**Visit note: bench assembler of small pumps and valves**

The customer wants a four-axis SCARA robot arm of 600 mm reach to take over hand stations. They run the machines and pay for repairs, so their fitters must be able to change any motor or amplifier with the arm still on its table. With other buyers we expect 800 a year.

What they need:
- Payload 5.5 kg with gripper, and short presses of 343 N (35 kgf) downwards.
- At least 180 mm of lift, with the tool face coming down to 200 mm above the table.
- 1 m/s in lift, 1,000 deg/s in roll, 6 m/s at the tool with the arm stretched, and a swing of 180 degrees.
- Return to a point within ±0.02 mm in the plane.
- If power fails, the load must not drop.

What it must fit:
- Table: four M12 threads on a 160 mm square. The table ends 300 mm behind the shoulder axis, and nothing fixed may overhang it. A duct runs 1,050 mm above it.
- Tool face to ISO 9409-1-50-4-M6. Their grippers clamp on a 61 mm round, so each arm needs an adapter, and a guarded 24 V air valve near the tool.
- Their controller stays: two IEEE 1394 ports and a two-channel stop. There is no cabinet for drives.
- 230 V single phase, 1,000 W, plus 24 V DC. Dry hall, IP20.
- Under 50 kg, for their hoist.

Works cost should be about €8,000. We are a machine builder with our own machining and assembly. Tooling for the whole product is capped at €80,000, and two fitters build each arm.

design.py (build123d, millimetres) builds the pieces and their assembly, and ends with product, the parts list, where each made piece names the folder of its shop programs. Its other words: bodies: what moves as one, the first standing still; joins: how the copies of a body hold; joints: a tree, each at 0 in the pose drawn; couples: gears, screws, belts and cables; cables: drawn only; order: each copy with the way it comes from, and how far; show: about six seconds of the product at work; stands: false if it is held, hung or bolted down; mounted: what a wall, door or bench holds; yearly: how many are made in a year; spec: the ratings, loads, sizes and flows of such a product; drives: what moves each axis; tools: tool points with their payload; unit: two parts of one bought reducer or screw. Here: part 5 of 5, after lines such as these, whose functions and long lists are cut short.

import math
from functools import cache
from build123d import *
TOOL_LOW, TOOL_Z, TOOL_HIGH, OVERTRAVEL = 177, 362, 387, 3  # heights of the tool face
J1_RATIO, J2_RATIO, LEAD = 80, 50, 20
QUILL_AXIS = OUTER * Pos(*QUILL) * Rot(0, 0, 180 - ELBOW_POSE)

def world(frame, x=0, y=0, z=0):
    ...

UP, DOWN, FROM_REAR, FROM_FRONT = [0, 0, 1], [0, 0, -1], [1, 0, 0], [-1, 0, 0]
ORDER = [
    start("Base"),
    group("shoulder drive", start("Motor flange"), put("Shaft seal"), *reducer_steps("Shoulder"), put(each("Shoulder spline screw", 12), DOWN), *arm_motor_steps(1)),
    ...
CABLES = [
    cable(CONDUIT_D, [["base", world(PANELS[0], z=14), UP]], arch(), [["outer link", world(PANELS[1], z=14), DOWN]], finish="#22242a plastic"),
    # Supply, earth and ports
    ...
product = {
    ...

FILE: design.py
    "couples": [{"follows": "J1 motor", "drive": "J1", "ratio": -J1_RATIO, "between": ["Shoulder wave generator-1", "Shoulder flexspline-1"], "unit": True},
                {"follows": "J2 motor", "drive": "J2", "ratio": -J2_RATIO, "between": ["Elbow wave generator-1", "Elbow flexspline-1"], "unit": True},
                {"follows": "J3 nut", "drive": "J3", "ratio": -360 / LEAD, "between": ["Screw nut-1", "Quill-1"], "unit": True},
                {"follows": "J3 motor", "drive": "J3 nut", "between": ["Lift pinion-1", "Lift pulley-1"], "belt": "Lift belt-1"},
                {"follows": "J4 idler", "drive": "J4", "between": ["Idler pinion-1", "Roll pulley-1"], "belt": "Roll belt-1"},
                {"follows": "J4 motor", "drive": "J4 idler", "between": ["Roll pinion-1", "Idler pulley-1"], "belt": "First belt-1"}],
    # Motor torque x ratio x efficiency (0.75 strain wave, 0.9 belts and ball screw); J2 is held to its reducer's rating.
    "drives": [{"joint": "J1", "by": ["Arm motor-1", "Arm rotor-1"], "rated": 76, "peak": 228, "speed": 386, "brake": False},
               {"joint": "J2", "by": ["Arm motor-2", "Arm rotor-2"], "rated": 39, "peak": 98, "speed": 720, "brake": False},
               {"joint": "J3", "by": ["Wrist motor-1", "Wrist rotor-1"], "rated": 135, "peak": 400, "speed": 1100, "brake": True, "with": "J4"},
               {"joint": "J4", "by": ["Wrist motor-2", "Wrist rotor-2"], "rated": 4.3, "peak": 12.9, "speed": 1200, "brake": False}],
    "tools": [{"on": "Tool flange-1", "at": world(QUILL_AXIS, z=TOOL_Z), "payload_kg": 5.5}],
    # Rails
    #   230 V AC, 10 A: filtered inlet > two cores > mains board (a fuse in each pole, varistor, two stop relays that each open both poles,
    #   inrush limiter with its bypass) > 6 mm lead > power board: rectifier on the chassis > 325 V link, 940 uF for 450 V > four power modules.
    #   Braking: up to 130 J a stop come back > 4 mm lead > 200 W shunt regulator on the chassis, which holds the link under 385 V.
    #   Its thermal contact (2.5 mm lead to the control board) feeds both stop channels: if it opens, both mains relays drop and the link is emptied.
    #   24 V DC, 4 A: DC inlet > control board. One 2 A fuse feeds the user's outputs alone. The other, at 1.2 A, feeds the brake, the stop circuit
    #   and the relays, and 5 V 0.8 A (encoders) with 3.3 V 0.5 A (processor, bus, display, lamp).
    #   15 V 0.35 A and 5 V, on the link's side of the barrier: made on the power board from the first stop channel, for gate drivers and braking relays.
    #   3.6 V: battery > a red core in each encoder's cable > encoder > a black core back to the battery. Both pass the boards by,
    #   so that the chassis comes off without losing the count.
    #   Earth: mains inlet > earth wire > earth screw on the port panel, which is bolted to the chassis > bonding wire > star point on the base
    #   > the fourth core of each motor's cable > the motor's frame and the link that carries it.
    # Loads
    #   J1, J2 motor (400 W, 8 A peak): power modules 1, 2 > 5.5 mm cables of 4 x 0.75; J2's is coiled round the shoulder's axis and runs along the link.
    #   J3, J4 motor (100 W, 3 A peak): power modules 3, 4 > 5 mm cables of 4 x 0.5 through the conduit.
    #   PWM, phase currents, link voltage and ready signal: ribbon between the boards, through isolators. An over-current trip latches, and drops the ready signal.
    #   Encoders: an RS-485 port each on the control board, with a TVS array at its header > 4.5 mm cables beside the motors' cables, with plugs that no motor socket takes.
    #   J3 brake (24 V, 0.25 A): switches on the control board > 3.5 mm cable through the conduit. The release button closes its circuit directly.
    #   Stop button, outside: two channels on the first nine-pin socket, stop category 1. The servos brake at once, J1 within 0.2 s and 33 degrees.
    #   After 0.4 s either channel's timer drops its force-guided relay (3.5 mm lead, read back), the brake and the gate supply; the second also
    #   disables the bridges. Without the gate supply, relays short the four motors' windings and empty the link. That damps J1, J2 and J4,
    #   and holds the quill to a creep if it turns in the braked screw nut.
    #   Controller: two IEEE 1394 ports. User: 12 isolated inputs and 8 protected outputs on the 26-pin socket; RS-232 on the second nine-pin socket.
    #   Display, lamp and brake release button: control board > 4 mm cable > status board. Valve: the user's socket on the outer link.
    "cables": CABLES,
    "order": ORDER,
    "stands": False,
    "mounted": ["Base-1"],
    "show": [{"move": {"J1": -35, "J2": -85, "J3": 20, "J4": 90}, "seconds": 1.1}, {"move": {"J3": -180}, "seconds": 0.6}, {"move": {"J3": 20}, "seconds": 0.6},
             {"move": {"J1": 75, "J2": -190, "J4": -270}, "seconds": 1.5}, {"move": {"J3": -180}, "seconds": 0.6}, {"move": {"J3": 20}, "seconds": 0.6},
             {"move": {"J1": 0, "J2": 0, "J3": 0, "J4": 0}, "seconds": 1.3}],
    "spec": {"grams": 42300, "volts": 230, "watts": 1000, "ip": 20, "mates": [["Base-1", "holes 160"], ["Tool flange-1", "PCD 50"]],
             "loads": [{"on": "Tool flange-1", "newtons": 343, "way": UP}]},
}
